We make catering equipment and sell it through dealers to kebab shops. Shaving a doner stack by hand ties up one person at the hottest spot in the shop, so we want a countertop gas doner grill with five burners and a built-in slicing robot.

1. Volume is 200 machines a year. It's a premium product, but dealers compare prices, so cost matters.
2. It stands on a counter, within 950 mm wide, 1,250 mm deep with the cutter drawn back, and 1,400 mm high. It weighs under 200 kg without meat.
3. The spit carries 200 kg of meat. The robot slices a stack at least 700 mm tall, from full size down to 100 mm across.
4. Slices are adjustable from 1 to 8 mm. One full-height pass takes 4 s at most.
5. Fire: at least 14 kW from natural gas at 20 mbar, through a G1/2 connection. A burner whose flame dies must shut off. The distance from fire to spit must follow the shrinking meat over at least 200 mm.
6. Electricity: 230 V, 50 Hz, rated 2,100 W, with a CEE 7/7 plug.
7. Cut meat falls where staff can scoop it from the front, and is held at 65 °C or more. The machine holds at least 2.5 litres of fat between emptyings.
8. All movement ends within 2 s of an emergency stop, and no hand may be crushed. The machine must pass EN 203-1 for gas and EN 1672-2 for hygiene.
9. Air is greasy and up to 40 °C. Whatever meat or fat touches lifts out or wipes clean every night.
10. A dealer's fitter can reach drives and electrics with hand tools.

Our shop cuts, folds, punches, welds, turns and mills metal. Suppliers offer castings, mouldings, forgings, springs, coatings, glass, wiring, circuit boards and the usual drive and gas components.

The designer's answer:

**What the meat asks for**

At about 1.05 kg per litre, 200 kg of meat is 190 litres. On a spit with some 790 mm of usable height, that is a stack about 550 mm across. It weighs 2,000 N, and nobody builds it quite true, so I allow its centre to lie 20 mm off the axis. For the cut I take a push of 30 N at the knife, to be confirmed on meat.

**Let the spit do half the robot's work**

The spit has to turn for roasting anyway. If it also indexes, the knife needs only two movements, in toward the spit and up and down.

A jointed arm could do that too. From a shoulder at half height, left of the frame, it must span about 390 mm up and 450 mm across, a reach of 600 mm. With 9 kg of arm and head plus the cut, the shoulder would hold about 55 N m beside the fire. Two straight slides need less than 200 N each, and they keep their joints behind covers. I choose the slides.

The column stands left of the frame, so the front stays free for scooping. A bent tube arm brings the knife to the spit's centreline. The approach slide travels 300 mm and the lift 782 mm. The edge of a 150 mm round blade then covers radii from about 328 down to 28 mm, and heights from 340 to 1,122 mm.

**Carrying 200 kg without hanging it**

Hung from a rear portal, the stack would put 2,000 N × 496 mm = 992 N m into the top arm. At 100 MPa that takes a 47 mm solid bar and a portal to match. So the meat stands on a hub instead, and the top arm, a 31.75 mm bar, only steadies the tip.

The hub shaft stands on a 30205 taper roller bearing in a folded crossbeam of 4.76 mm plate. Over a 508 mm span the moment is 2,000 × 508 / 4 = 254 N m. The front leg alone, 126.5 mm deep, would carry it at 20 MPa.

With the stack 20 mm off centre the spit bends at 36 N m just above the disc. In 12.7 mm square bar that would be 106 MPa on its faces and 150 MPa on its corners if the stack leans that way, and up to 180 MPa with the cut added. 304 yields at about 205 MPa, so too little would be left. The spit is therefore 15.875 mm square bar, at 180 × 0.8³ = 92 MPa, and still the most loaded piece in the path. Its last 40 mm are turned to 18 mm, so that they fit a top socket slim enough for the top arm.

Starting the full stack needs about 10 N m: ½ × 200 kg × (0.28 m)² = 7.8 kg m², brought to 6 rpm in half a second. A closed-loop stepper, a 30:1 worm and a 2:1 belt give 25 N m rated. The worm holds the spit still during a cut.

**Knife, lift and approach**

The blade runs at 3,000 rpm, an edge speed of 24 m/s, from a 190 W brushless motor. Its spindle has two 6001 bearings in a milled aluminium carrier. The axis tilts up 12 degrees, so the lower edge leads into the meat and the guard ring covers the upper part.

For the lift I first consider a ball screw. At 300 mm/s with a 10 mm lead it turns at 1,800 rpm, and a 16 mm screw over a metre long, with one bearing at each end, whips at about 1,100. A 15 mm toothed belt has no such limit. The lift needs about 145 N: 88 for weight, 30 for the cut and 27 to accelerate. The geared servo gives 250 N rated, and its brake holds the head when power goes. The price is that the head hangs on one belt, so I specify steel cord. If it breaks, 9 kg and a blade fall toward the tray, so the carriage also needs a catch that grips the lift's guide rail when the belt goes slack. Its trigger and its grip have to be worked out, and tried with a cut belt.

The approach is short and must be stiff, so there the screw is right. Its 1.2 N m stepper gives 2π × 1.2 × 0.9 / 0.010 = 680 N at stall, against 30 N of cut and about 40 N to accelerate the column.

At the top of the stroke the 30 N push bends and twists the 50.8 mm spine and bends the arm by about 0.5 mm together, before any give in the guides. That matters at 1 mm slices. A laser sensor in the head therefore reads the meat on the way up, when no slice hangs in its beam, and the approach corrects the next cut.

**A fire that follows the meat**

Five ceramic radiants at 160 mm pitch give 5 × 3.25 = 16.25 kW and cover heights from 310 to 1,068 mm. Each has its own tap with a thermocouple valve.

A fixed fire would be 113 mm from a 500 mm stack and over 330 mm from the last core. So the burner slides 240 mm by hand on two 16 mm rods, in 12 mm notches. A motor here would add an axis for something done a few times a day. The right rod guides in ball bushings. The left has bronze bushes with 0.5 mm play, so that a warm burner floor doesn't jam.

**Fat, warmth and washing**

Slices fall on two perforated plates in a lift-out tray. Steam from a water pan with a 1,000 W heater rises through four pipes, which are also the tray's overflow. Below them the tray holds 536 × 344 × 15.5 mm, or 2.8 litres with the plates and pipes in it. The pan holds 2.7 litres of water, which takes about 12 minutes from 15 to 80 °C without losses. Fat behind the spit runs down a pan with a 2 degree fall into the same tray.

**How it is made**

At 200 a year I avoid press tools and moulds. Covers are 1.5 mm 304 sheet, laser cut and folded, and pans get seal-welded corners. The frame is 38.1 mm square tube, with a 6.35 mm wall wherever screws go in. The approach rail seats are milled after the left side frame is welded, because welding would pull them out of line. The blocks that hold the knife's and the ball screw's bearings, the burner's bushes, the ball nut, the lift belt and the top arm are milled or bored aluminium. Guides, drives, gas taps, radiants, blade and all electrics but the controller board are bought.

Two trunk cables run through an energy chain of 75 mm bend radius to a junction box with eleven plugs in the column. A smaller chain and the hollow arm take the leads on to the head. The cabinet has a gasketed door and filtered air, with a heat shield on the burner side.

Assembly starts with the welded frame, then spit drive, approach, burner slides, column, head, cabinet, burner and bath. For service, the approach cover slides off forward after six screws, the cabinet door has eight, and a hatch behind the crossbeam opens the spit belt.

**Against the brief**

- Size: met. 833 mm of 950 wide over the breaker's boot, 1,097 of 1,250 deep with the head back, 1,280 of 1,400 high with the head at the top of its stroke.
- Mass: about 180 kg by estimate; to be weighed.
- 200 kg on the spit: to be tested. With the stack 20 mm off centre and the cut added, the spit's corners reach up to 92 MPa of the 205 at which 304 yields.
- Slicing height and smallest size: met, 782 mm where 700 are asked, and under 60 mm across where 100 would do.
- Slicing from full size: to be tested. For a first cut of 8 mm from a 550 mm stack the approach advances 328 − 267 = 61 mm. A splash shield with a 157 mm leg would then have its tip about 267 mm from the spit, inside the meat's 275. So the leg is 112 mm long and its top rim 83, which keeps both at least 296 mm from the spit. Built 20 mm off centre the stack reaches 295, so this clearance is to be tested, and so is how much fat flies past the short leg. If meat touches the shield, the leg must become shorter or the first cuts shallower.
- Drips from full size: missed. Until the stack is down to 500 mm across, it drips past the tray's left edge and both sides of the deck behind it. Tray and deck need drip lips, to be worked out beneath the passing column.
- Slices of 1 to 8 mm: to be tested, thin ones especially.
- Pass time: met, 782 / 300 = 2.6 s plus 0.1 s for ramps at 3 m/s², so 2.7 s of the 4 s allowed.
- Fire: 16.25 kW against 14, 240 mm of travel against 200 and a G1/2 inlet, met. At 20 mbar a 1.4 mm jet passes about 0.34 m³/h of natural gas, or 3.2 kW, which bears out the radiants' rating. The top 50 mm of a 790 mm stack stand above the radiants. Flame failure is to be tested.
- Electricity: 1,000 W of heater and 490 W of drives and controls, with the losses of their supplies, make about 1.55 kW continuous. That is under the rated 2,100 W, and the plug is a CEE 7/7: met. Drive peaks with the heater on touch 2.2 kW for seconds.
- Fat: met, 2.8 litres for the required 2.5. Holding 65 °C: to be tested.
- Stopping: a safety relay cuts drive power and puts resistors across the knife motor. I expect under a second; to be tested.
- Crushing: missed under the head. At the bottom of the lift its splash shield leaves 63 mm over the tray's front rim, and nothing senses a hand there, so staff must stop the robot before they scoop. A screen must enclose the head's path, with a gate at the tray that stays locked until blade and slides stand still; 153 mm of depth and about 20 kg are left for it, and the catch, the lips and the longer feet must share those kilos. The model that follows doesn't have this screen, the belt catch, the drip lips or the longer feet, and can't be released without them, above all the screen and the catch. At full approach the column also comes within 26 mm of the cabinet. A 15 mm pressure-sensitive bumper there trips at about 25 N; to be tested, also hot and greasy.
- Greasy air at 40 °C: to be tested, above all the drives' temperature in the cabinet.
- Cleaning: to be tested. Tray and plates lift out and the rear pan wipes clean. The blade's guard ring needs a key, so that it can't be left off casually. Whether your customers can work with a key every night is still open, and I need your answer; if not, the ring needs a catch that stops the knife when it is opened.
- Fitter's access: met with hand tools, but missed for the spit's gearmotor, which comes out from below, with the machine raised. All feet must become 90 mm longer, and stouter: the gearmotor, 110 mm tall with plate and pulley, then comes out through the 120 mm under the frame, and the machine is 1,370 mm high. But a hand then also fits under the frame and reaches up to the approach's saddle and screw. How to close the frame from below, and still let the fitter in, has to be worked out first, and how firmly the machine stands must be checked.
- EN 203-1 and EN 1672-2: to be tested.
- Cost: not costed. Before release it needs suppliers' prices and shop hours for 200 a year, set against what dealers pay for rival machines.

design.py (build123d, millimetres) builds the pieces and their assembly, and ends with product, the parts list, where each made piece names the folder of its shop programs. Its other words: bodies: what moves as one, the first standing still; joins: how the copies of a body hold; joints: a tree, each at 0 in the pose drawn; couples: gears, screws, belts and cables; cables: drawn only; order: each copy with the way it comes from, and how far; show: about six seconds of the product at work; bends: pressed aside as the other moves; carries: the load of its use; yearly: how many are made in a year; spec: the ratings, loads, sizes and flows of such a product; drives: what moves each axis; tools: tool points with their payload; unit: two parts of one bought reducer or screw. Part 1 of 6:

FILE: design.py
"""Doner slicing robot with a five-burner gas grill.

The origin lies on the floor under the spit: x to the right, y toward the burner, z up. Sheet and tube pieces that exist
once are laid out in this frame; turned pieces, repeated pieces and bought parts stand on their own origins.
"""

import math
from collections import namedtuple
from functools import cache

from build123d import *


X, Y, Z = Vector(1, 0, 0), Vector(0, 1, 0), Vector(0, 0, 1)
SIDES = (-1, 1)
CUT = Mode.SUBTRACT
LEAD_IN = 0.5
WELD_GAP = 0.15  # each flange of a closed corner ends this far short of its neighbour's inner face

# Stock sheet and plate
SHEET, T3, T5, T6, T10, T13, T16 = 1.52, 3.04, 4.76, 6.35, 9.53, 12.7, 15.875

# Frame
TUBE, TUBE_WALL, TUBE_R = 38.1, 3.2, 4
TAPPED_WALL, FOOT_STUD = 6.35, (6, 10)  # tubes that take screws have the heavier wall
FRAME_X, FRAME_FRONT, FRAME_REAR = 292, -310, 554
FOOT_H, SIDE_TOP, PORTAL_TOP = 30, 215, 1177
INNER_X, TUBE_X = FRAME_X - TUBE, FRAME_X - TUBE / 2
BASE_TOP, BASE_Z, SIDE_LOW, SIDE_Z = FOOT_H + TUBE, FOOT_H + TUBE / 2, SIDE_TOP - TUBE, SIDE_TOP - TUBE / 2
PORTAL_FRONT, PORTAL_Y = FRAME_REAR - TUBE, FRAME_REAR - TUBE / 2
RIGHT_POST, LEFT_POST = 95, 168  # front faces
SIDE_FEET_Y, REAR_FOOT_X = (-127, -37, 68), 228
SPARE_MOUNT_Z, PLUG_Z = 1138, 204  # holes in the right portal post for the other hand of the machine

# Crossbeam and drip pan
BEAM_FRONT, BEAM_REAR, BEAM_LOW, DECK = -44, 110, 32, 160
BEAM_TOP = DECK - SHEET
COVER_REAR, LIP_Y, LIP_Z, CAP_TOP = 94, -58, 151, 184
LIP_X, PAN_X, PAN_REAR, PAN_WALLS, PAN_LAP, BEARER_BAR = 247, 252, 545, (25, 36), 10, (19.05, 7.938)  # the walls: at the sides and at the rear
PAN_FALL, BEARER_Y = 2, (PORTAL_FRONT, PORTAL_FRONT + BEARER_BAR[0])  # degrees, toward the tray
BEARER_TOP = DECK + (BEARER_Y[0] - COVER_REAR) * math.tan(math.radians(PAN_FALL))
HATCH_X, HATCH_Z = 197, (47, 115)  # reaches the spit belt and the bath screws from behind
DUCT, DUCT_HOLE, ARM_HOLE = (-225, 90), 28, 18  # x and z at which leads cross the beam, and the holes for leads
DUCT_LEAD, DUCT_LEAD_D = 5, 7  # the two leads lie this far to each side in the duct

# Spit
HUB_D, HUB_LOW, HUB_SEAT, HUB_TOP, BOSS_TOP = 79, 171, 199, 217, 226
BOSS, SOCKET, SOCKET_FLOOR, HUB_TURN = 49, 27, 215, 0  # the socket lies square to the spit, which leaves the foot's tang 5 of wall
SPIT, SPIT_TOP, COLLAR_D, COLLAR_Z, DISC_D, DISC_TOP = 15.875, 1170, 40, (228, 239), 50, 329
DISC_STEP, SPIT_HOLE = (46, 2), (3, 243)  # diameter and depth of the step on the disc; diameter and z of the cross hole over the spit's foot
SPIT_POINT, TANG_LEAD, SOCKET_LEAD = (4, 14), 3, 1.5  # end and length of the point, chamfers of foot and hub
SPIT_TIP = (18, 40)  # diameter and length of the turned tip, which goes into the top socket
HOUSING_LOW, HOUSING_TOP, TAPER_Z, SHAFT_LOW, SHAFT_TOP = 113, 196, 172.75, 53, 214.5
WORM_AT, WORM_LOW, SPIT_PULLEY_Z, SPIT_BELT_Z, SPIT_BELT_W = (104, 30), 88, 52, 54.5, 25
HUB_TEETH, WORM_TEETH, BELT_PITCH, BELT_T = 44, 22, 5, 1.5  # the last is the back of an HTD 5M belt, without its teeth
PULLEY_HUB, SET_SCREW_AT = (28, 8), -3.5  # the set screws of the small pulleys stand in a hub beside the belt
GEAR_PLATE_TOP = BEAM_TOP - T5
TOP_ARM_D, TOP_ARM_Z, TOP_ARM_FRONT, SOCKET_HOLE = 31.75, 1199, -17, 22.225
CLAMP_Y, CLAMP_HALF, CLAMP_BOSS, CLAMP_Z = (496, 571), 48, 24, (1148, 1191, 1228)
TOP_SOCKET_D, TOP_SOCKET_Z = 22, (1134, 1218, 1223)

# Approach axis
APPROACH, SCREW_LEAD, OVERRUN = 300, 10, 4  # both slides run this much further before they meet their buffers
GUIDE_W, GUIDE_H, GUIDE_PITCH = 20, 17.5, 60  # HGR20 rail
BLOCK_W, BLOCK_H, BLOCK_L, BLOCK_HOLES, BLOCK_THREAD = 44, 30, 77.5, (32, 36), 6  # HGH20CA block
SUNK = 0.8  # screws in the blocks lie this far under the face, and so take all but 0.7 of the thread
WAY_X, WAY_Z, WAY_Y, WAY_L = 1 - FRAME_X, (52, 196), -69, 480
SADDLE_Y, SADDLE_Z, SADDLE_RIM = (-301, -141), (30, 218), 2
SADDLE_X = (WAY_X - BLOCK_H - T10, WAY_X - BLOCK_H)
BLOCKS_Y = (SADDLE_Y[0] + SADDLE_RIM + BLOCK_L / 2, SADDLE_Y[1] - SADDLE_RIM - BLOCK_L / 2)
SCREW_X, SCREW_Z, SCREW_END = -281, 122.5, 207
SHIM = 0.5  # 0.1 to 1, chosen to the distance between the welded posts: it takes up the ball screw's end play
SCREW_Y = (FRAME_FRONT + TUBE + SHIM + T13, LEFT_POST - SHIM - T13)
NUT_Y, NUT_BRACKET_T, STEPPER_Y, NEMA23 = -215, 19.05, 232, 47.14
HOUSING_X, HOUSING_Y = (-337.5, -INNER_X + SHEET), (-315, 381)
HOUSING_Z = SIDE_TOP + T13 + SHEET
LOOM_HOLE, CABINET_BEARER = (-315, 205), (-296, 76.2)  # middle and width of the bearer
CHAIN_X, CHAIN, CHAIN_R, CHAIN_END_L, CHAIN_HOLES = -362, (26, 20), 75, 30, (-9, 9)  # energy chain from the cabinet to the column
CHAIN_FIXED_Y, CHAIN_TOWED_Y, CHAIN_LOOP_Y, TROUGH_STAYS = 220, 10, 240, ((200, 56), (350, 56), (260, 196))
HOUSING_LAP, COVER_LAP, SKIRT_Z = 22, (112, 130), 38  # the side cover laps over the housing's flange, and at its rear end over the chain trough
COVER_RETURN, RETURN_PLAY = 12, 0.5  # its front edge is folded round the housing, which stiffens it before the slots
BRUSH, BRISTLES = (8, 4), 1  # width and thickness of a brush strip's holder; thickness of its row of bristles

# Column
SPINE, SPINE_WALL, SPINE_R, SPINE_REAR, SPINE_Z = 50.8, 4.8, 5.8, -249, (56, 1217)
SPINE_RIGHT = SADDLE_X[0] - T16
SPINE_LEFT, SPINE_X, SPINE_Y = SPINE_RIGHT - SPINE, SPINE_RIGHT - SPINE / 2, SPINE_REAR - SPINE / 2
SPINE_WASHER = (6.1, 9.9, 1.6)  # keeps the tips of the spine's bolts off the guide blocks
SPINE_FRONT, SPACER_Z, SPACER_H, SPINE_BOLTS, DOWEL = SPINE_REAR - SPINE, (84, 196), 9.525, (-14, 14), (6, 28)
COLUMN_X, COLUMN_Y, COLUMN_Z, COLUMN_R = (-458, SPINE_RIGHT + SHEET), (-349, -192), (51, 1225), 8
COLUMN_EAVE = COLUMN_Z[1] - SHEET
SLOT_Y, COVER_X, COVER_LIP, COVER_LOW, COVER_BEVEL = -226, -276, (-300, -306), 234, 34
PANEL_X, PANEL_Z, PANEL_BACK, STOP_Z, SCREEN_Z, START_Z = -403, (628, 850), -310, 826, 739, 651
PANEL_FACE = COLUMN_Y[0] - SHEET
HOOD_X, HOOD_REAR, HOOD_Z = (-459, -372), 30, (94, 165)
BUMPER_X, BUMPER_Z, BUMPER_T, BUMPER_LEAD = (-455, -315), (236, 826), 15, (-372, 250, 8)  # faces the cabinet's front; x, z and diameter of its lead's bush
ARM_X, ARM_Y, ARM_Z, ARM_D, ARM_WALL, ARM_R = -320, -447, 914, 31.75, 2, 100
LIFT = (365 - ARM_Z, 1147 - ARM_Z)
LIFT_RAIL_Z, LIFT_RAIL_L, LIFT_BLOCKS_Z = 690, 990, (ARM_Z - 115, ARM_Z - 15)
CARRIAGE_Y = (SPINE_REAR + BLOCK_H, SPINE_REAR + BLOCK_H + T10)
CARRIAGE_Z, LIFT_BUFFER, STOP_BAR = (ARM_Z - 170, ARM_Z + 35), (20, 10), (38.1, 19.05, 45)
BELT_X, BELT_Y, BELT_W, PULLEY_Z, IDLER_Z, LIFT_TEETH = -421.5, -265, 15, 125, 1200, 20
GRIP_DEPTH = BELT_T - 0.2  # the belt stands proud of its channel in the grip, so that the jaw squeezes it
GRIP_Z, STAY_Y, STAY_Z, COVER_STAY = ARM_Z - 110, -291, (170, 700, 1130), (-264, 272)
ARM_FLANGE, LEAD_Y, JUNCTION_AT, JUNCTION = (36, 70), -199.5, (-393, 230), (86, 160, 44)
LIFT_CHAIN_X, LIFT_CHAIN, LIFT_CHAIN_LUG, LIFT_CHAIN_Z, LIFT_LOOP_Z = -447, 13, 11.5, (735, ARM_Z - 50), 563  # z of its fixed and its moving end

# Head: s runs along the knife's axis from the hood's front, d downward square to it
TILT, HEAD_X, HEAD_FRONT, HEAD_Z, HEAD_BOX_REAR = 12, 49.5, -520, (817, 961), -436
HEAD_D, CARRIER_S, SIDE_PLATE_T = (-35, 39), (101, 163), 3.42
BLADE_D, BLADE_S, BLADE_T = 150, 171, 2
RING_R, RING_S, RING_ARC, RING_END = 85, (148, 174), 210, 22  # the ring runs on straight at both ends, where it is screwed
RING_SCREW_S, RING_TAB = 154.5, 20
CAP_D, CAP_S, CAP_PCD = 60, (159.1, 162.8), 50  # the bearing cap leaves the spindle 0.1 of end play
LATCH_D, LATCH_PIN = -74, (3, 30, 6)  # its pin: diameter, length and distance from the pivot
COUPLING_S, COUPLING_SCREW_S, SHAFT_FLAT, LOCK_S = (103, 128), (108, 123), 3.5, 131.5
FAN_S, FAN_D = 33.5, 9
SHIELD_Y, SHIELD_X, SHIELD_Z, SHIELD_TURN, SHIELD_LEG, SHIELD_RIM = -415, 146, (792, 1029), 12, (90, 112), 27  # the leg clears a stack 550 across
HEAD_LOUVRE, HEAD_LOUVRE_Z = (50, 14, 6), (848, 877.5, 907, 936.5)
EYE_Z, EYE, EYE_BARREL, EYE_PLUG = 880, (22, 44, 33), (18, 20), (12, 10, -24)  # the beam runs along x = 0, 9 under the blade's edge

# Burner
BURNERS, PITCH, KNOB_X, KNOB_Z, RADIANT_Z = 5, 160, 274, 335, 372
CASE_X, BOX_X, WINDOW_X = 226, 333, 91
CHEEK_Y, FACE_Y, PANEL_Y, CASE_REAR = 334, 363, 404, 499
FLOOR_Z, CASE_TOP, SILL_TOP = 263, 1092, 294
CASE_Z = (FLOOR_Z + T5, CASE_TOP - SHEET)
PIVOT, PIVOT_D, WING_Y, WING_GAP, WING_SWING = (121, 352), 8, 329, 0.7, 133
WING_TAB, WING_TAB_X = 20, 172
MANIFOLD, MANIFOLD_Y, MANIFOLD_Z, PIPE_Y, PIPE_D, JET_X, INLET = 25.4, 470, (CASE_Z[0] + T6, 1000), 437, 7.938, 150, (215, 300)
TAP_Y, MANIFOLD_WALL, MANIFOLD_R = MANIFOLD_Y - MANIFOLD / 2, 6.35, 4
KNOB_OUT, KNOB_PUSH, MANIFOLD_POST_Z = 59.5, 4, (640, 920)  # a knob is pushed in to light its burner
TAP_SHIELD_X, PROBE_AT = 174, (83, -68)
ROD_X, ROD_Z, ROD_D, ROD_Y = 187, 238, 16, (131 + T6, 489)
ROD_L, BUSH = ROD_Y[1] - ROD_Y[0], (28, 37)  # LM16UU
SLIDE, NOTCH_PITCH, LOCK_Y, STRIP_LINE, LOCK_LINE = 240, 12, 385, 476, 503  # the last two: x + z on the slanted faces
NOTCHES = SLIDE // NOTCH_PITCH + 1
SLIDE_BLOCK, SLIDE_BLOCK_X, BUSH_SEAT, ROD_FOOT_X, ROD_FOOT_L = (63.5, 44.45), 177, 28.02, (240, 282), 87  # the seat is 28 H7

# Cabinet
CABINET_X, CABINET_Y, CABINET_Z, CABINET_STEP = (-483.5, -280), (134, 382), (196, 824), -339.5
MOUNT_GAP, HEAT_GAP = 20, 12
MOUNT_X = CABINET_X[1] - SHEET - MOUNT_GAP - T5
PLATE, DRIVE_Y, DRIVE_Z = (200, (250, 807)), (183, 233, 283, 333), 747  # the mounting plate's width, and its foot and top
DIN_Y, DIN_Z, DIN_RAIL = 254, (312, 437, 585), (196, 176)  # 40 stay free for the wires under and over each row; the rail's length and the pitch of its screws
BREAKER_AT, BREAKER, BREAKER_POST, BREAKER_RAIL = (334, 408), (36, 88, 76), 100, (50, 24)  # the breaker stands out on two posts, just behind the door
BOOT, BOOT_HOLES, BOOT_WINDOW = (58, 70, 6), (48, 60), (30, 44)
GASKET_T, GASKET_GAP, DOOR_LAP, DOOR_PLAY, DOORWAY = 3, 2, 13.5, 0.2, ((152, 364), (214, 810))  # the door's screws squeeze the gasket by a third
CABINET_EDGE = CABINET_X[0] + GASKET_GAP
BOARD, BOARD_AT, BOARD_STANDOFF = (160, 90, 1.6), (-428, 729), 14  # x and z, on the inside of the front wall
BOARD_Y = CABINET_Y[0] + SHEET + BOARD_STANDOFF
BOARD_HOLES = [(x, y) for x in (-75, 0, 75) for y in (-40, 40)]
DRIVE_PLUGS = [(x, 36) for x in (-54, -18, 18, 54)]
COLUMN_PLUG, SWITCH_PLUG, SUPPLY_PLUG, BUS_PLUG = [(x, -36) for x in (-57, -35, -15, 60)]
CORD_GLAND, TRUNK_HOLE, TRUNK_HOLE_Y = (-420, 355), (24, 34, 8), 180
HEAD_FAN, CABINET_FAN = (60, 15, 50, 3), (120, 25, 105, 4)  # size, depth, pitch and thread of the screws
FILTER, FILTER_ROOM, FILTER_FOOT, FILTER_X, FILTER_Z = (125, 22), (92, 112, 12), 3, -404, (320, 740)  # on the rear wall: air goes in low and out high
SUPPLY_Y, SUPPLY_LUG = 209, 70
CHAIN_Z = (CABINET_Z[0] - CHAIN[1] / 2 - 2 * CHAIN_R, CABINET_Z[0] - CHAIN[1] / 2)
TOW_Z = CHAIN_Z[0] + CHAIN[1] / 2

# Water bath
BATH_X, BATH_Y, BATH_Z, BATH_FLOOR_X = (-247, 288.5), (-375, BEAM_FRONT), (37, 116), 250
TRAY_X, TRAY_FRONT, TRAY_TOP, TRAY_REAR_WALL, TRAY_R, SIEVE_TOP = (-250.5, 288.5), -391, 180, 24, 8, 137
SIEVE, SIEVE_AT, SIEVE_PITCH, SIEVE_COUNT, SIEVE_HOLE, FINGER_HOLE = (265, 332), (18.5, -213.5), (23.7, 26.2), (11, 13), 6, 16
BATH_LOUVRE, BATH_LOUVRE_Y, BATH_LOUVRE_Z = (52, 14, 6), (-317, -248, -179, -110), 88
DIAL_X, LAMP_X, DIAL_Z, DIAL_TICK = 221, 160, 74, (26, 30)
WATER_PAN, WATER_PAN_AT, WATER_PAN_LOW, DRAIN = (330, 290), (-25, -215), 76, (-166, -300)
HEATER, HEATER_HOLES, HEATER_BUSH = (240, 200, 12), (200, 160), (10, 8)
TRAY_POSTS, POST_D = [(x, y) for x in (-215, 165) for y in (-305, -70)], 12.7
FLOOR_RIM, FLOOR_PLAY, OVERFLOW_Z, HOSE_Z = 10, 0.3, 106, 14.5
STEAM_PIPE, STEAM_PIPE_Z, PIPE_PLAY = (19.05, 1.5), (110, 133), 1

SIN, COS = math.sin(math.radians(TILT)), math.cos(math.radians(TILT))
AXIS = Vector(0, COS, SIN)
KNIFE = Plane((0, HEAD_FRONT - HEAD_D[0] * SIN, HEAD_Z[1] + HEAD_D[0] * COS), x_dir=X, z_dir=AXIS)
SLANT = Vector(1, 0, 1).normalized()
LEVELS = [PITCH * k for k in range(BURNERS)]


def knife(s, d):
    """y and z of a place in the head."""
    return KNIFE.origin.Y + s * COS + d * SIN, KNIFE.origin.Z + s * SIN - d * COS


def square(a, b=None):
    """The four corners of a hole pattern about its middle."""
    return [(i * a / 2, j * (b or a) / 2) for i in SIDES for j in SIDES]


def about(middle, size):
    return middle - size / 2, middle + size / 2


def row(length):
    """Hole places along a profile rail, from its middle."""
    count = int((length - 20) // GUIDE_PITCH) + 1
    return [(k - (count - 1) / 2) * GUIDE_PITCH for k in range(count)]


def pulley_r(teeth):
    """Outside radius of an HTD 5M pulley."""
    return teeth * BELT_PITCH / math.tau - 0.57


STRAND_X = BELT_X + pulley_r(LIFT_TEETH)
GRIP_X = (STRAND_X + GRIP_DEPTH - T16, STRAND_X + GRIP_DEPTH)
FAN_PLATE_HOLES = [(-510, 885), (-510, 953), (-446, 966), (-446, 885)]
FAN_HOLES = [knife(FAN_S + a, FAN_D + b) for a, b in square(HEAD_FAN[2])]
ROD_FOOT_Y = (ROD_Y[0], ROD_Y[1] - ROD_FOOT_L)
ROD_FOOT_HOLES, SLIDE_HOLE_PITCH, SLIDE_BLOCK_Y = (13, 74), 36, (ROD_Y[0] + SLIDE, ROD_Y[1])
SLIDE_BLOCK_L, SLIDE_BLOCK_MID = SLIDE_BLOCK_Y[1] - SLIDE_BLOCK_Y[0], sum(SLIDE_BLOCK_Y) / 2
PROXIMITY, PROXIMITY_H, PROXIMITY_HOLES, PROXIMITY_SPOT, STRIP_Z = (30, 12), 26, (-11, 11), (10, 17), 68  # the sensing spot's diameter and height
APPROACH_SWITCH_Y, LIFT_SWITCH_Z = [NUT_Y + 6 + k for k in (0, APPROACH)], [GRIP_Z - 4 + k for k in LIFT]
BEARING_BLOCK_HOLES, NUT_HOLES = (-26, 26), [(a, b) for a, b in square(26.87)]
LOCK_AT = Vector(LOCK_LINE / 2, LOCK_Y, LOCK_LINE / 2)
OUTPUT_D, KEY_TOP = 14, 9  # keyed output shaft of both gearboxes
WAY_SEATS = (about(WAY_Z[0], GUIDE_W + 1), about(WAY_Z[1] + 0.5, GUIDE_W + 1))  # the upper rail lies against its seat's edge, the lower is lined up from it
SEAT_R, SEAT_END = 9.525, WAY_Y + WAY_L / 2 + 10
LIFT_STOP_Z = (CARRIAGE_Z[0] + LIFT[0] - OVERRUN - LIFT_BUFFER[1], CARRIAGE_Z[1] + LIFT[1] + OVERRUN + LIFT_BUFFER[1])
LIFT_BUFFER_AT, LIFT_CHAIN_FACE = (SPINE_X, sum(CARRIAGE_Y) / 2), (SPINE_FRONT - T6, CARRIAGE_Y[1])
RING_SIDE = Vector(0, -1).rotate(Axis.Z, RING_ARC / 2)  # from the knife's axis to where the ring's right end begins
RING_SCREW_AT = RING_SIDE * RING_R + Z.cross(RING_SIDE) * RING_END / 2
RING_WAYS = [X * s * RING_SIDE.X + KNIFE.y_dir * RING_SIDE.Y for s in SIDES]
CAP_HOLES = [tuple(Vector(CAP_PCD / 2, 0).rotate(Axis.Z, angle))[:2] for angle in range(0, 360, 90)]
STEAM_PIPES = [(WATER_PAN_AT[0] + a, WATER_PAN_AT[1] + b) for a, b in square(*(size - 2 * (SHEET + PIPE_PLAY) - STEAM_PIPE[0] for size in WATER_PAN))]

# Screws and studs: the standard part, the way its head faces, and the places where it bears.
# Those in drives, guides, the head and the wing pivots go in with thread locker.
Fixing = namedtuple("Fixing", "standard way points")
FIX = {
    "Cover screw left": Fixing("ISO7380 M4x6", X, [(-INNER_X + SHEET, y, 169) for y in (-14, 46)]),
    "Cover screw right": Fixing("ISO7380 M4x6", -X, [(INNER_X - SHEET, y, 169) for y in (-14, 46)]),
    "Beam cap screw": Fixing("ISO7380 M5x10", X, [(FRAME_X, y, 147) for y in (-12, 63)]),
    "Beam floor screw": Fixing("ISO7380 M5x8", -Z, [(s * TUBE_X, y, FOOT_H - SHEET) for s in SIDES for y in (0, 31)]),
    "Hatch screw": Fixing("ISO7380 M4x6", Y, [(s * 150, BEAM_REAR + SHEET, z) for s in SIDES for z in (HATCH_Z[0] - 7, HATCH_Z[1] + 7)]),
    "Hub housing screw": Fixing("ISO4762 M5x14", -Z, [(a, b, GEAR_PLATE_TOP) for a, b in square(47.4)]),
    "Hub end screw": Fixing("ISO7380 M8x20", -Z, [(0, 0, SPIT_PULLEY_Z - T3)]),
    "Worm screw": Fixing("ISO10642 M6x14", Z, [(WORM_AT[0] + a, WORM_AT[1] + b, GEAR_PLATE_TOP) for a, b in square(46)]),
    "Worm pulley screw": Fixing("ISO4026 M4x5", X, [(WORM_AT[0] + KEY_TOP + 5, WORM_AT[1], SPIT_PULLEY_Z + SET_SCREW_AT)]),
    "Lift pulley screw": Fixing("ISO4026 M4x5", X, [(BELT_X + KEY_TOP + 5, BELT_Y + 10 - SET_SCREW_AT, PULLEY_Z)]),
    "Clamp screw": Fixing("ISO4762 M6x20", Z, [(s * 36, PORTAL_Y, CLAMP_Z[1]) for s in SIDES]),
    "Arm set screw": Fixing("ISO4026 M8x20", Z, [(0, y, TOP_ARM_Z + TOP_ARM_D / 2 + 20) for y in (520, 548)]),
    "Way screw": Fixing("ISO4762 M5x16", -X, [(WAY_X - 9, WAY_Y + k, z) for z in WAY_Z for k in row(WAY_L)]),
    "Saddle screw": Fixing("ISO10642 M5x14", -X, [(SADDLE_X[0] + SUNK, y + b, z + a) for z in WAY_Z for y in BLOCKS_Y for a, b in square(*BLOCK_HOLES)]),
    "Front bearing screw": Fixing("ISO4762 M5x20", Y, [(SCREW_X, SCREW_Y[0], SCREW_Z + k) for k in BEARING_BLOCK_HOLES]),
    "Rear bearing screw": Fixing("ISO4762 M5x20", -Y, [(SCREW_X, SCREW_Y[1], SCREW_Z + k) for k in BEARING_BLOCK_HOLES]),
    "Ball nut screw": Fixing("ISO4762 M5x20", -Y, [(SCREW_X + a, NUT_Y - 10, SCREW_Z + b) for a, b in NUT_HOLES]),
    "Nut bracket screw": Fixing("ISO4762 M6x20", -X, [(SADDLE_X[0], NUT_Y + NUT_BRACKET_T / 2, SCREW_Z + s * 14) for s in SIDES]),
    "Stepper bracket screw": Fixing("ISO7380 M5x10", Z, [(-TUBE_X, STEPPER_Y + k, BASE_TOP + T5) for k in (16, 40)]),
    "Stepper screw": Fixing("ISO4762 M4x10", Y, [(SCREW_X + a, STEPPER_Y + 5, SCREW_Z + b) for a, b in square(NEMA23)]),
    "Approach switch screw": Fixing("ISO7380 M3x30", Z, [(-TUBE_X, y + k, BASE_TOP + PROXIMITY_H) for y in APPROACH_SWITCH_Y for k in PROXIMITY_HOLES]),
    "Housing screw": Fixing("ISO7380 M5x8", X, [(HOUSING_X[1], y, 203) for y in (83, 267, 331)]),
    "Blanking screw": Fixing("ISO7380 M5x8", X, [(-INNER_X, y, 203) for y in (150, 394)]),
    "Side cover screw": Fixing("ISO7380 M4x6", -X, [(HOUSING_X[0] - SHEET, y, 216) for y in (-290, -90, 110)]),
    "Cover lap screw": Fixing("ISO7380 M4x6", -X, [(HOUSING_X[0] - SHEET, sum(COVER_LAP) / 2, z) for z in (52, 105, 175)]),
    "Trough screw": Fixing("ISO7380 M5x10", -X, [(HOUSING_X[0], *p) for p in TROUGH_STAYS]),
    "Fixed chain screw": Fixing("ISO7380 M4x8", Z, [(CHAIN_X, CHAIN_FIXED_Y + k, CABINET_Z[0] + T3) for k in CHAIN_HOLES]),
    "Tow screw": Fixing("ISO7380 M4x8", Z, [(CHAIN_X, CHAIN_TOWED_Y + k, TOW_Z + T3) for k in CHAIN_HOLES]),
    "Bearer screw": Fixing("ISO10642 M6x20", Z, [(-TUBE_X, y, SIDE_TOP + T13) for y in (250, 305, 360)]),
    "Rod foot screw": Fixing("ISO7380 M6x14", Z, [(s * 271, y + k, SIDE_TOP + T6) for s in SIDES for y in ROD_FOOT_Y for k in ROD_FOOT_HOLES]),
    "Front rod screw": Fixing("ISO7380 M6x16", -Y, [(s * ROD_X, ROD_Y[0] - T6, ROD_Z) for s in SIDES]),
    "Rear rod screw": Fixing("ISO7380 M6x16", Y, [(s * ROD_X, ROD_Y[1] + T6, ROD_Z) for s in SIDES]),
    "Spine bolt": Fixing("ISO4762 M6x30", -X, [(SPINE_RIGHT - SPINE_WALL - SPINE_WASHER[2], SPINE_Y + k, z) for z in SPACER_Z for k in SPINE_BOLTS]),
    "Lift rail screw": Fixing("ISO4762 M5x16", Y, [(SPINE_X, SPINE_REAR + 9, LIFT_RAIL_Z + k) for k in row(LIFT_RAIL_L)]),
    "Lift stop screw": Fixing("ISO4762 M5x50", Y, [(SPINE_X + s * 12, SPINE_REAR + STOP_BAR[2], LIFT_STOP_Z[0] - STOP_BAR[1] / 2) for s in SIDES]),
    "Carriage screw": Fixing("ISO10642 M5x14", Y, [(SPINE_X + a, CARRIAGE_Y[1] - SUNK, z + b) for z in LIFT_BLOCKS_Z for a, b in square(*BLOCK_HOLES)]),
    "Motor plate screw": Fixing("ISO4762 M5x12", Y, [(SPINE_X + a, SPINE_REAR + T6, PULLEY_Z + b) for a, b in square(22, 30)]),
    "Gearbox screw": Fixing("ISO4762 M5x14", -Y, [(BELT_X + a, SPINE_REAR, PULLEY_Z + b) for a, b in square(36.8)]),
    "Idler screw": Fixing("ISO4762 M8x35", -Y, [(BELT_X, SPINE_REAR - 27, IDLER_Z)]),
    "Belt grip screw": Fixing("ISO4762 M5x20", Y, [(sum(GRIP_X) / 2, CARRIAGE_Y[1], GRIP_Z + s * 11) for s in SIDES]),
    "Belt jaw screw": Fixing("ISO4762 M4x20", -X, [(GRIP_X[0], BELT_Y + a, GRIP_Z + b) for a, b in square(27, 24)]),
    "Lift switch screw": Fixing("ISO4762 M3x30", -X, [(SPINE_LEFT - PROXIMITY_H, STAY_Y, z + k) for z in LIFT_SWITCH_Z for k in PROXIMITY_HOLES]),
    "Junction box screw": Fixing("ISO4762 M4x10", -Y, [(SPINE_X, SPINE_FRONT - 4, z) for z in about(JUNCTION_AT[1], JUNCTION[1] + 50)]),
    "Chain bracket screw": Fixing("ISO7380 M5x12", -Y, [(SPINE_X + s * 12, LIFT_CHAIN_FACE[0], LIFT_CHAIN_Z[0]) for s in SIDES]),
    "Lift chain screw": Fixing("ISO7380 M4x10", -Y, [(LIFT_CHAIN_X + LIFT_CHAIN_LUG, LIFT_CHAIN_FACE[0] - 4, LIFT_CHAIN_Z[0] + k) for k in CHAIN_HOLES]),
    "Carriage chain screw": Fixing("ISO7380 M4x10", Y, [(LIFT_CHAIN_X + LIFT_CHAIN_LUG, LIFT_CHAIN_FACE[1] + 4, LIFT_CHAIN_Z[1] + k) for k in CHAIN_HOLES]),
    "Arm screw": Fixing("ISO4762 M6x16", Y, [(ARM_X + a, CARRIAGE_Y[1], ARM_Z + b) for a, b in square(18, 52)]),
    "Lead clamp screw": Fixing("ISO7380 M4x8", Y, [(SPINE_X, CARRIAGE_Y[1] + 2, ARM_Z + s * 15) for s in SIDES]),
    "Stay screw": Fixing("ISO7380 M5x10", -X, [(COLUMN_X[0] - SHEET, STAY_Y, z) for z in STAY_Z]),
    "Cover stay screw": Fixing("ISO7380 M5x10", X, [(COVER_X, *COVER_STAY)]),
    "Column cap screw": Fixing("ISO7380 M4x6", Z, [(x, y, COLUMN_Z[1]) for x, y in (
        (-452, -216), (-452, -287), (-452, -325), (-433, -339), (-404, -339), (-375, -339), (-355, -325), (-355, -295), (-355, -264))]),
    "Panel screw right": Fixing("ISO7380 M4x6", X, [(COLUMN_X[1] + SHEET, -321, z) for z in (638, 829)]),
    "Panel screw left": Fixing("ISO7380 M4x6", -X, [(COLUMN_X[0] - SHEET, -321, z) for z in (638, 829)]),
    "Carrier screw": Fixing("ISO7380 M5x12", -X, [(-HEAD_X, *knife(s, d)) for s in (116, 142) for d in (-10, 14)]),
    "Knife motor screw": Fixing("ISO4762 M4x12", -AXIS, [(a, *knife(CARRIER_S[0] - 5, b)) for a, b in square(NEMA23)]),
    "Coupling screw": Fixing("ISO4026 M4x6", X, [(SHAFT_FLAT + 6, *knife(s, 0)) for s in COUPLING_SCREW_S]),
    "Collar screw": Fixing("ISO4026 M4x5", X, [(11, *knife(LOCK_S, 0))]),
    "Bearing cap screw": Fixing("ISO10642 M3x10", AXIS, [(a, *knife(CAP_S[1], b)) for a, b in CAP_HOLES]),
    "Ring screw left": Fixing("ISO7380 M4x6", RING_WAYS[0], [(-RING_SCREW_AT.X, *knife(RING_SCREW_S, RING_SCREW_AT.Y))]),
    "Ring screw right": Fixing("ISO7380 M4x6", RING_WAYS[1], [(RING_SCREW_AT.X, *knife(RING_SCREW_S, RING_SCREW_AT.Y))]),
    "Latch screw": Fixing("PIVOT M5x5", AXIS, [(0, *knife(CARRIER_S[1], LATCH_D))]),
    "Guard screw": Fixing("ISO7380 M4x10", AXIS, [(a, *knife(CARRIER_S[1] + T3, b)) for a, b in square(68, 44)]),
    "Chute screw": Fixing("ISO7380 M4x8", KNIFE.y_dir, [(s * 20, *knife(124, HEAD_D[1] + SHEET)) for s in SIDES]),
    "Hood screw": Fixing("ISO7380 M5x8", -KNIFE.y_dir, [(s * 20, *knife(153, HEAD_D[0])) for s in SIDES]),  # button heads: the sheet is too thin to countersink
    "Shield screw": Fixing("ISO7380 M5x10", X, [(HEAD_X + SHEET, *knife(124, d)) for d in (-12, 14)]),
    "Fan plate screw": Fixing("ISO4762 M3x6", X, [(HEAD_X + SHEET, *p) for p in FAN_PLATE_HOLES]),
    "Fan screw": Fixing("ISO4762 M3x10", X, [(HEAD_X + SHEET, *p) for p in FAN_HOLES]),
    "Burner screw": Fixing("ISO4762 M6x14", Z, [(s * ROD_X, y, CASE_Z[0]) for s in SIDES for y in about(SLIDE_BLOCK_MID, SLIDE_HOLE_PITCH)]),
    "Lock screw": Fixing("ISO7380 M5x10", Z, [(217, y, CASE_Z[0]) for y in (370, 392)]),
    "Tap screw": Fixing("ISO7380 M4x8", -Y, [(KNOB_X + 31, PANEL_Y, KNOB_Z + k) for k in LEVELS]),
    "Manifold foot screw": Fixing("ISO7380 M6x12", -Z, [(KNOB_X + s * 23, MANIFOLD_Y, FLOOR_Z) for s in SIDES]),
    "Manifold post screw": Fixing("ISO7380 M5x10", Y, [(KNOB_X, CASE_REAR, z) for z in MANIFOLD_POST_Z]),
    "Liner screw": Fixing("ISO7380 M5x6", Z, [(x, 465, CASE_TOP) for x in (33, 77)]),
    "Back screw": Fixing("ISO7380 M4x6", Y, [(x, CASE_REAR, z) for x in (11 - CASE_X, BOX_X - 11) for z in (300, 680, 1060)]),
    "Upper pivot screw": Fixing("SHOULDER M5x5", Z, [(s * PIVOT[0], PIVOT[1], CASE_TOP) for s in SIDES]),
    "Lower pivot screw": Fixing("SHOULDER M5x5", -Z, [(s * PIVOT[0], PIVOT[1], FLOOR_Z) for s in SIDES]),
    "Cabinet screw": Fixing("ISO4762 M6x14", Z, [(x, y, HOUSING_Z + T3) for x in (-324, -290) for y in (250, 290, 330)]),
    "Mounting plate screw": Fixing("ISO7380 M4x10", -X, [(MOUNT_X, y, z) for y in about(DIN_Y, 176) for z in (260, 502, 675)]),
    "Drive screw": Fixing("ISO7380 M4x6", -X, [(MOUNT_X - 2, y, DRIVE_Z + s * 54) for y in DRIVE_Y for s in SIDES]),
    "DIN rail screw": Fixing("ISO7380 M4x6", -X, [(MOUNT_X - 1, y, z) for z in DIN_Z for y in about(DIN_Y, DIN_RAIL[1])]),
    "Breaker rail screw": Fixing("ISO7380 M5x8", -X, [(MOUNT_X - BREAKER_POST - 1, y, BREAKER_AT[1]) for y in about(BREAKER_AT[0], BREAKER_RAIL[1])]),
    "Boot screw": Fixing("ISO7380 M3x6", X, [(CABINET_X[0], BREAKER_AT[0] + a, BREAKER_AT[1] + b) for a, b in square(*BOOT_HOLES)]),
    "Board screw": Fixing("ISO7380 M3x6", Y, [(BOARD_AT[0] + b, BOARD_Y + BOARD[2], BOARD_AT[1] + a) for a, b in BOARD_HOLES]),
    "Supply screw": Fixing("ISO7380 M4x6", -X, [(MOUNT_X - 2, SUPPLY_Y, DIN_Z[2] + s * SUPPLY_LUG) for s in SIDES]),
    "Earth screw": Fixing("ISO7380 M4x8", Z, [(-294, 370, CABINET_Z[1])]),
    "Door earth screw": Fixing("ISO7380 M4x8", -X, [(CABINET_X[0] - SHEET, 345, 600)]),
    "Bath earth screw": Fixing("ISO7380 M4x8", -X, [(BATH_X[0], -150, 90)]),
    "Fan filter screw": Fixing("ISO7380 M4x12", Y, [(FILTER_X + a, CABINET_Y[1] + FILTER_FOOT, FILTER_Z[0] + b) for a, b in square(CABINET_FAN[2])]),
    "Exit filter screw": Fixing("ISO7380 M4x8", Y, [(FILTER_X + a, CABINET_Y[1] + FILTER_FOOT, FILTER_Z[1] + b) for a, b in square(CABINET_FAN[2])]),
    "Front plug screw": Fixing("ISO7380 M4x6", -Y, [(x, CABINET_Y[0], CABINET_Z[0] + 9) for x in (-450, -371)]),
    "Side plug screw": Fixing("ISO7380 M4x6", X, [(CABINET_X[1], CABINET_Y[1] - 11, 244)]),
    "Door screw": Fixing("PANEL M5x5", -X, [(CABINET_EDGE, y, z) for y in (CABINET_Y[0] + 10, CABINET_Y[1] - 10) for z in (212, 410, 608, 806)]),
    "Bath screw": Fixing("ISO7380 M5x10", Y, [(s * 190, BEAM_FRONT + T5, 56) for s in SIDES]),
    "Heater screw": Fixing("ISO7380 M4x10", -Z, [(WATER_PAN_AT[0] + a, WATER_PAN_AT[1] + b, WATER_PAN_LOW - HEATER[2]) for a, b in square(*HEATER_HOLES)]),
    "Tray screw": Fixing("ISO7380 M5x10", -Z, [(*p, BATH_Z[0]) for p in TRAY_POSTS]),
    "Thermostat screw": Fixing("ISO7380 M3x6", -Y, [(DIAL_X + s * 14, BATH_Y[0], DIAL_Z) for s in SIDES]),
    "Gear plate stud": Fixing("STUD M6x18", Z, [(WORM_AT[0] + s * 24, y, BEAM_TOP) for s in SIDES for y in (-18, 86)]),
    "Liner rivet": Fixing("RIVET 3x3.04", Z, [(x, y, CASE_TOP) for x, y in ((-62, 452), (-79, 397), (0, 397), (79, 397))]),
}
THREAD_PITCH = {3: 0.5, 4: 0.7, 5: 0.8, 6: 1, 8: 1.25, 10: 1.5}
CLEARANCE = {3: 3.4, 4: 4.5, 5: 5.5, 6: 6.6, 8: 9}
CAP_HEAD, BUTTON_HEAD = {3: 5.5, 4: 7, 5: 8.5, 6: 10, 8: 13}, {3: 5.7, 4: 7.6, 5: 9.5, 6: 10.5, 8: 14}
HEX_KEY = {3: 2.5, 4: 3, 5: 4, 6: 5, 8: 6}
CLINCH = {3: (4.2, 6.3, 1.5), 4: (5.4, 7.9, 2), 5: (6.4, 8.7, 2)}  # shank, body, height
SHOULDERS = {"SHOULDER": SHEET + WING_GAP, "PIVOT": T3 + WING_GAP, "PANEL": SHEET + GASKET_GAP}  # their lengths

# Self-clinching nuts: the screws that they take, and the depth of their sheet's far face under the screw head
CLINCHED = {
    "Side cover nut": ("Side cover screw", 2 * SHEET), "Cover lap nut": ("Cover lap screw", 2 * SHEET), "Panel nut right": ("Panel screw right", 2 * SHEET),
    "Panel nut left": ("Panel screw left", 2 * SHEET), "Fan plate nut": ("Fan plate screw", 2 * SHEET),
    "Liner nut": ("Liner screw", 2 * SHEET), "Back nut": ("Back screw", 2 * SHEET), "Pivot nut": ("Upper pivot screw", SHEET),
    "Earth nut": ("Earth screw", SHEET), "Door earth nut": ("Door earth screw", SHEET), "Bath earth nut": ("Bath earth screw", SHEET),
    "Exit filter nut": ("Exit filter screw", FILTER_FOOT + SHEET), "Front plug nut": ("Front plug screw", SHEET), "Side plug nut": ("Side plug screw", SHEET),
    "Bath nut": ("Bath screw", T5 + SHEET),
}
EARTH_SCREWS = ("Earth screw", "Door earth screw", "Bath earth screw")
RADIANT_STUDS = [(s * 103, FACE_Y + SHEET, RADIANT_Z + STRIP_Z + k) for s in SIDES for k in LEVELS]
FEET = [(s * TUBE_X, y) for s in SIDES for y in SIDE_FEET_Y] + [(s * REAR_FOOT_X, PORTAL_Y) for s in SIDES]
BATH_FEET = [(x, y) for x in (-205, 200) for y in (-245, -90)]
BUFFER_X, REAR_STOP_Z = sum(SADDLE_X) / 2, 100
DOWELS = [(SPINE_RIGHT - SPINE_WALL, SPINE_Y, z) for z in SPACER_Z]


# ---------------------------------------------------------------- features, used inside BuildPart

def place(point, way=Z, x_dir=None):
    """A place whose z points along way."""
    way = Vector(way).normalized()
    return Plane(point, x_dir=x_dir or (Y if abs(way.X) > 0.5 else X), z_dir=way).location


def across(axis, at):
    """The sketch plane square to an axis: its two coordinates are the other two, in order."""
    return {"x": Plane((at, 0, 0), Y, X), "y": Plane((0, at, 0), X, -Y), "z": Plane((0, 0, at), X, Z)}[axis]


def rect(u, v, r=0):
    return [(u[0], v[0], r), (u[1], v[0], r), (u[1], v[1], r), (u[0], v[1], r)]


def outline(plane, corners):
    """A sketch through corners (u, v) or (u, v, radius)."""
    with BuildSketch(plane) as sketch:
        Polygon(*[c[:2] for c in corners], align=None)
        for u, v, r in (c for c in corners if len(c) == 3 and c[2]):
            fillet(sketch.vertices().sort_by_distance((u, v, 0))[0], r)
    return sketch.sketch


def prism(axis, span, corners, mode=Mode.ADD):
    extrude(outline(across(axis, span[0]), corners), span[1] - span[0], dir={"x": X, "y": Y, "z": Z}[axis], mode=mode)


def block(x, y, z, mode=Mode.ADD):
    with Locations((min(x), min(y), min(z))):
        Box(abs(x[1] - x[0]), abs(y[1] - y[0]), abs(z[1] - z[0]), align=Align.MIN, mode=mode)


def rounds(points, way, d, length, mode=Mode.ADD):
    """Cylinders that start at the points and run along way."""
    with Locations(*[place(p, way) for p in points]):
        Cylinder(d / 2, length, align=(Align.CENTER, Align.CENTER, Align.MIN), mode=mode)


def bores(points, way, d, depth):
    rounds(points, way, d, depth, CUT)


def lead_in(point, way, d):
    """The chamfer at the mouth of a bore that runs along way."""
    with Locations(place(point, way)):
        Cone(d / 2 + LEAD_IN, d / 2, LEAD_IN, align=(Align.CENTER, Align.CENTER, Align.MIN), mode=CUT)


def disc(d, z, at=((0, 0),), mode=Mode.ADD):
    rounds([(*p, z[0]) for p in at], Z, d, z[1] - z[0], mode)


def round_tube(d, wall, z):
    disc(d, z)
    disc(d - 2 * wall, z, mode=CUT)


def slots(places, length, width, depth):
    """Slots along each place's x, cut along its z."""
    with BuildSketch(*[Plane(p) for p in places]) as sketch:
        SlotOverall(length, width)
    extrude(sketch.sketch, depth, mode=CUT)


def turned(profile, mode=Mode.ADD):
    """A profile of (radius, z) revolved about z."""
    revolve(outline(Plane.XZ, profile), Axis.Z, mode=mode)


def sheet_section(line, t):
    """Corners of a sheet that lies left of the line; inside radius t, or a corner's third number."""
    points = [Vector(*p[:2]) for p in line]
    ways = [(b - a).normalized() for a, b in zip(points, points[1:])]
    near, far = [], []
    for k, point in enumerate(points):
        before, after = ways[max(k - 1, 0)], ways[min(k, len(ways) - 1)]
        other = point + Z.cross(before + after) * (t / (1 + before.dot(after)))
        r, turn = line[k][2] if len(line[k]) == 3 else t, before.cross(after).Z
        radii = (0, 0) if abs(turn) < 1e-9 else (r + t, r) if turn > 0 else (r, r + t)
        near.append((point.X, point.Y, radii[0]))
        far.append((other.X, other.Y, radii[1]))
    return near + far[::-1]


def bent(axis, span, line, t):
    prism(axis, span, sheet_section(line, t))


def flange(a, b, inward, toward, depth, t):
    """A square flange on the edge a to b of a sheet's outer face; inward points into that face."""
    a, b = Vector(a), Vector(b)
    section = outline(Plane(a, inward, inward.cross(toward)), sheet_section([(0, depth), (0, 0), (2 * t + 0.5, 0)], t))
    extrude(section, (b - a).length, dir=(b - a).normalized())


def panel(axis, at, toward, corners, t, flanges, relief=0, closed=False):
    """A flat with its outer face at `at` and square flanges {edge number: depth}; corners run anticlockwise. Closed: neighbouring flanges meet, to be welded."""
    plane, count = across(axis, at), len(corners)
    points = [Vector(*c[:2]) for c in corners]
    inward = [Z.cross((points[(k + 1) % count] - p).normalized()) for k, p in enumerate(points)]
    setback = [2 * t * (k in flanges) for k in range(count)]
    flat = []
    for k, point in enumerate(points):
        (m, n), (e, f) = (inward[k - 1], inward[k]), (setback[k - 1], setback[k])
        flat.append(point + Vector(e * n.Y - f * m.Y, f * m.X - e * n.X) / m.cross(n).Z)
    extrude(outline(plane, [(p.X, p.Y, *c[2:]) for p, c in zip(flat, corners)]), t, dir=toward)
    for k, depth in flanges.items():
        a, b = (plane.from_local_coords(flat[j] - inward[k] * 2 * t) for j in (k, (k + 1) % count))
        along, into = (b - a).normalized(), plane.x_dir * inward[k].X + plane.y_dir * inward[k].Y
        flange(a + along * relief, b - along * relief, into, toward, depth, t)
        for end, way, neighbour in ((a, -along, (k - 1) % count), (b, along, (k + 1) % count)):
            if closed and neighbour in flanges:
                extrude(outline(Plane(end, into, into.cross(toward)), rect((0, t), (2 * t, depth))), t - WELD_GAP, dir=way)

def louvre(at, size, t):
    """A punched louvre on the face that `at` lies in: open along its -y side."""
    length, width, high = size
    a, b = length / 2, width / 2

    def hood(z):
        p = [(-a, -b, z), (a, -b, z), (a, b, z), (-a, b, z), (high - a, -b, z + high), (a - high, -b, z + high)]
        sides = ((3, 2, 1, 0), (0, 1, 5, 4), (1, 2, 5), (2, 3, 4, 5), (3, 0, 4))
        return at * Solid(Shell([Face(Wire.make_polygon([p[k] for k in side])) for side in sides]))

    add(hood(0))
    add(hood(-t), mode=CUT)


def frame_tube(axis, span, u, v, wall=TUBE_WALL, size=TUBE, r=TUBE_R):
    prism(axis, span, rect(about(u, size), about(v, size), r))
    prism(axis, span, rect(about(u, size - 2 * wall), about(v, size - 2 * wall), max(r - wall, 0)), CUT)


def mitre(corner, keep):
    split(bisect_by=Plane(corner, z_dir=keep), keep=Keep.TOP)


def thread_of(name):
    d, length = FIX[name].standard.split()[1].lstrip("M").split("x")
    return int(d), float(length)


def clear(*names):
    """Clearance holes for these screws."""
    for name in names:
        d, length = thread_of(name)
        bores(FIX[name].points, -FIX[name].way, CLEARANCE[d], length)


def sink(points, way, d, depth, sunk=0):
    """Countersunk clearance holes in a face that looks along way."""
    mouth, throat = 1.12 * d + sunk, CLEARANCE[d] / 2
    bores(points, -way, CLEARANCE[d], depth)
    with Locations(*[place(Vector(p) + way * sunk, -way) for p in points]):
        Cone(mouth, throat, mouth - throat, align=(Align.CENTER, Align.CENTER, Align.MIN), mode=CUT)


def countersink(name, sunk=0):
    sink(FIX[name].points, FIX[name].way, *thread_of(name), sunk)


def tapped(points, way, d, depth):
    """Blind threads, drilled three pitches deeper."""
    bores(points, way, d, depth)
    bores(points, way, round(d - THREAD_PITCH[d] + 0.01, 1), depth + 3 * THREAD_PITCH[d])


def tap(*names, blind=False):
    """Threads for these screws, two pitches past their tips."""
    for name in names:
        d, length = thread_of(name)
        (tapped if blind else bores)(FIX[name].points, -FIX[name].way, d, length + 2 * THREAD_PITCH[d])


def clinch_holes(*names):
    for name in names:
        d, length = thread_of(name)
        bores(FIX[name].points, -FIX[name].way, CLINCH[d][0], length)


def pin_holes(name):
    """Holes of a stud's or rivet's own size."""
    bores(FIX[name].points, -FIX[name].way, *thread_of(name))


# ---------------------------------------------------------------- frame

def make_base_rail_right():
    with BuildPart() as part:
        frame_tube("y", (FRAME_FRONT, FRAME_REAR), TUBE_X, BASE_Z, TAPPED_WALL)
        bores([(*p, FOOT_H) for p in FEET], Z, *FOOT_STUD)
        tap("Beam floor screw")
    return part.part


def way_seat(z):
    """The seat of an approach rail, milled and tapped after the left side frame is welded."""
    prism("x", (-FRAME_X, WAY_X), [(FRAME_FRONT, z[0]), (SEAT_END, z[0], SEAT_R), (SEAT_END, z[1], SEAT_R), (FRAME_FRONT, z[1])], CUT)


def make_base_rail_left():
    with BuildPart() as part:
        frame_tube("y", (FRAME_FRONT, FRAME_REAR), -TUBE_X, BASE_Z, TAPPED_WALL)
        way_seat(WAY_SEATS[0])
        bores([(-FRAME_X, *p) for p in TROUGH_STAYS], X, 5, TAPPED_WALL)
        bores([(*p, FOOT_H) for p in FEET], Z, *FOOT_STUD)
        tap("Beam floor screw", "Way screw", "Stepper bracket screw")
        bores([(x, y, BASE_TOP) for x, y, _ in FIX["Approach switch screw"].points], -Z, 3, TAPPED_WALL)
    return part.part


def make_cross_tube():
    with BuildPart() as part:
        frame_tube("x", (-INNER_X, INNER_X), PORTAL_Y, BASE_Z, TAPPED_WALL)
        bores([(*p, FOOT_H) for p in FEET], Z, *FOOT_STUD)
        bores([(s * REAR_FOOT_X, PORTAL_Y + 6, BASE_TOP) for s in SIDES], -Z, 5.5, TAPPED_WALL)
    return part.part


def make_tube_cap():
    with BuildPart() as part:
        prism("z", (0, SHEET), rect(about(0, TUBE - 2 * TAPPED_WALL), about(0, TUBE - 2 * TAPPED_WALL), 0.5))
    return part.part


def portal_post(side):
    frame_tube("z", (BASE_TOP, PORTAL_TOP), side * TUBE_X, PORTAL_Y)
    mitre((side * FRAME_X, PORTAL_Y, PORTAL_TOP), (side, 0, -1))


def make_portal_post_right():
    with BuildPart() as part:
        portal_post(1)
        bores([(FRAME_X, PORTAL_Y, SPARE_MOUNT_Z)], -X, 18, 5)
        bores([(FRAME_X, PORTAL_Y + a, SPARE_MOUNT_Z + b) for a, b in square(18, 44)], -X, 5.5, 5)
        bores([(FRAME_X, PORTAL_Y, PLUG_Z)], -X, 14, 5)
    return part.part


def make_portal_post_left():
    with BuildPart() as part:
        portal_post(-1)
    return part.part


def make_portal_bar():
    with BuildPart() as part:
        frame_tube("x", (-FRAME_X, FRAME_X), PORTAL_Y, PORTAL_TOP - TUBE / 2, TAPPED_WALL)
        for side in SIDES:
            mitre((side * FRAME_X, PORTAL_Y, PORTAL_TOP), (-side, 0, 1))
        tap("Clamp screw")
    return part.part


def make_side_tube_right():
    with BuildPart() as part:
        frame_tube("y", (RIGHT_POST, PORTAL_FRONT), TUBE_X, SIDE_Z, TAPPED_WALL)
        mitre((0, RIGHT_POST, SIDE_TOP), (0, 1, 1))
        tap("Rod foot screw")
    return part.part


def make_side_tube_left():
    with BuildPart() as part:
        frame_tube("y", (FRAME_FRONT, PORTAL_FRONT), -TUBE_X, SIDE_Z, TAPPED_WALL)
        way_seat(WAY_SEATS[1])
        bores([(-FRAME_X, *p) for p in TROUGH_STAYS], X, 5, TAPPED_WALL)
        tap("Rod foot screw", "Way screw", "Housing screw", "Blanking screw", "Bearer screw")
    return part.part


def make_corner_post_right():
    with BuildPart() as part:
        frame_tube("z", (BASE_TOP, SIDE_TOP), TUBE_X, RIGHT_POST + TUBE / 2)
        mitre((0, RIGHT_POST, SIDE_TOP), (0, -1, -1))
    return part.part


def make_corner_post_left():
    with BuildPart() as part:
        frame_tube("z", (BASE_TOP, SIDE_LOW), -TUBE_X, FRAME_FRONT + TUBE / 2, TAPPED_WALL)
        tap("Front bearing screw")
    return part.part


def make_screw_post():  # takes the ball screw from the side; its ear is the rear stop
    ear, gap = about(REAR_STOP_Z, 26), about(SCREW_Z, 16)
    with BuildPart() as part:
        prism("y", (LEFT_POST, LEFT_POST + T10), [
            (-FRAME_X, BASE_TOP), (-INNER_X, BASE_TOP), (-INNER_X, SIDE_LOW), (-FRAME_X, SIDE_LOW), (-FRAME_X, gap[1], 2), (SCREW_X + 8, gap[1], 7),
            (SCREW_X + 8, gap[0], 7), (-335, gap[0], 3), (-335, ear[0], 3), (-FRAME_X, ear[0], 5)])
        bores([(BUFFER_X, LEFT_POST, REAR_STOP_Z)], Y, 4, T10)
        bores([(SCREW_X, LEFT_POST, SCREW_Z + k) for k in BEARING_BLOCK_HOLES], Y, 5, T10)
    return part.part


def make_pan_bearer():
    with BuildPart() as part:
        block((-INNER_X, INNER_X), BEARER_Y, (BEARER_TOP - BEARER_BAR[1], BEARER_TOP))
    return part.part


def make_front_stop():
    with BuildPart() as part:
        prism("y", (FRAME_FRONT - T10, FRAME_FRONT), rect((HOUSING_X[0] + 0.5, -INNER_X), (36, BASE_TOP - 1), 1))
        bores([(BUFFER_X, FRAME_FRONT, WAY_Z[0])], -Y, 4, T10)
    return part.part


def make_crossbeam():
    with BuildPart() as part:
        bent("x", (-INNER_X, INNER_X), [(BEAM_REAR, BEAM_LOW), (BEAM_REAR, BEAM_TOP), (BEAM_FRONT, BEAM_TOP), (BEAM_FRONT, BEAM_LOW)], T5)
        disc(54.4, (GEAR_PLATE_TOP, BEAM_TOP), mode=CUT)
        bores([(a, b, GEAR_PLATE_TOP) for a, b, _ in FIX["Hub housing screw"].points], Z, CLEARANCE[5], T5)
        bores([(DUCT[0], BEAM_FRONT, DUCT[1])], Y, DUCT_HOLE, BEAM_REAR - BEAM_FRONT)
        prism("y", (BEAM_REAR - T5, BEAM_REAR), rect(about(0, 2 * HATCH_X), HATCH_Z, 4), CUT)
        pin_holes("Gear plate stud")
        clear("Bath screw")
        tap("Hatch screw")
    return part.part


def make_beam_hatch():
    with BuildPart() as part:
        prism("y", (BEAM_REAR, BEAM_REAR + SHEET), rect(about(0, 2 * HATCH_X + 12), (HATCH_Z[0] - 14, HATCH_Z[1] + 14), 4))
        clear("Hatch screw")
    return part.part


def make_beam_end():
    with BuildPart() as part:
        rear, top = RIGHT_POST - 0.5, SIDE_LOW - 1
        prism("z", (0, T5), [(BEAM_FRONT, BASE_TOP), (rear, BASE_TOP), (rear, top, 1), (BEAM_FRONT + 18, top), (BEAM_FRONT, BEAM_TOP + 1)])
        disc(4, (0, T5), [p[1:] for p in FIX["Cover screw left"].points], CUT)
    return part.part


CAP_SPACER_D, CAP_SPACER_L = 9.525, FRAME_X - SHEET - INNER_X - T5


def make_cap_spacer():
    with BuildPart() as part:
        disc(CAP_SPACER_D, (0, CAP_SPACER_L))
        tapped([(0, 0, CAP_SPACER_L)], -Z, 5, 11)
    return part.part
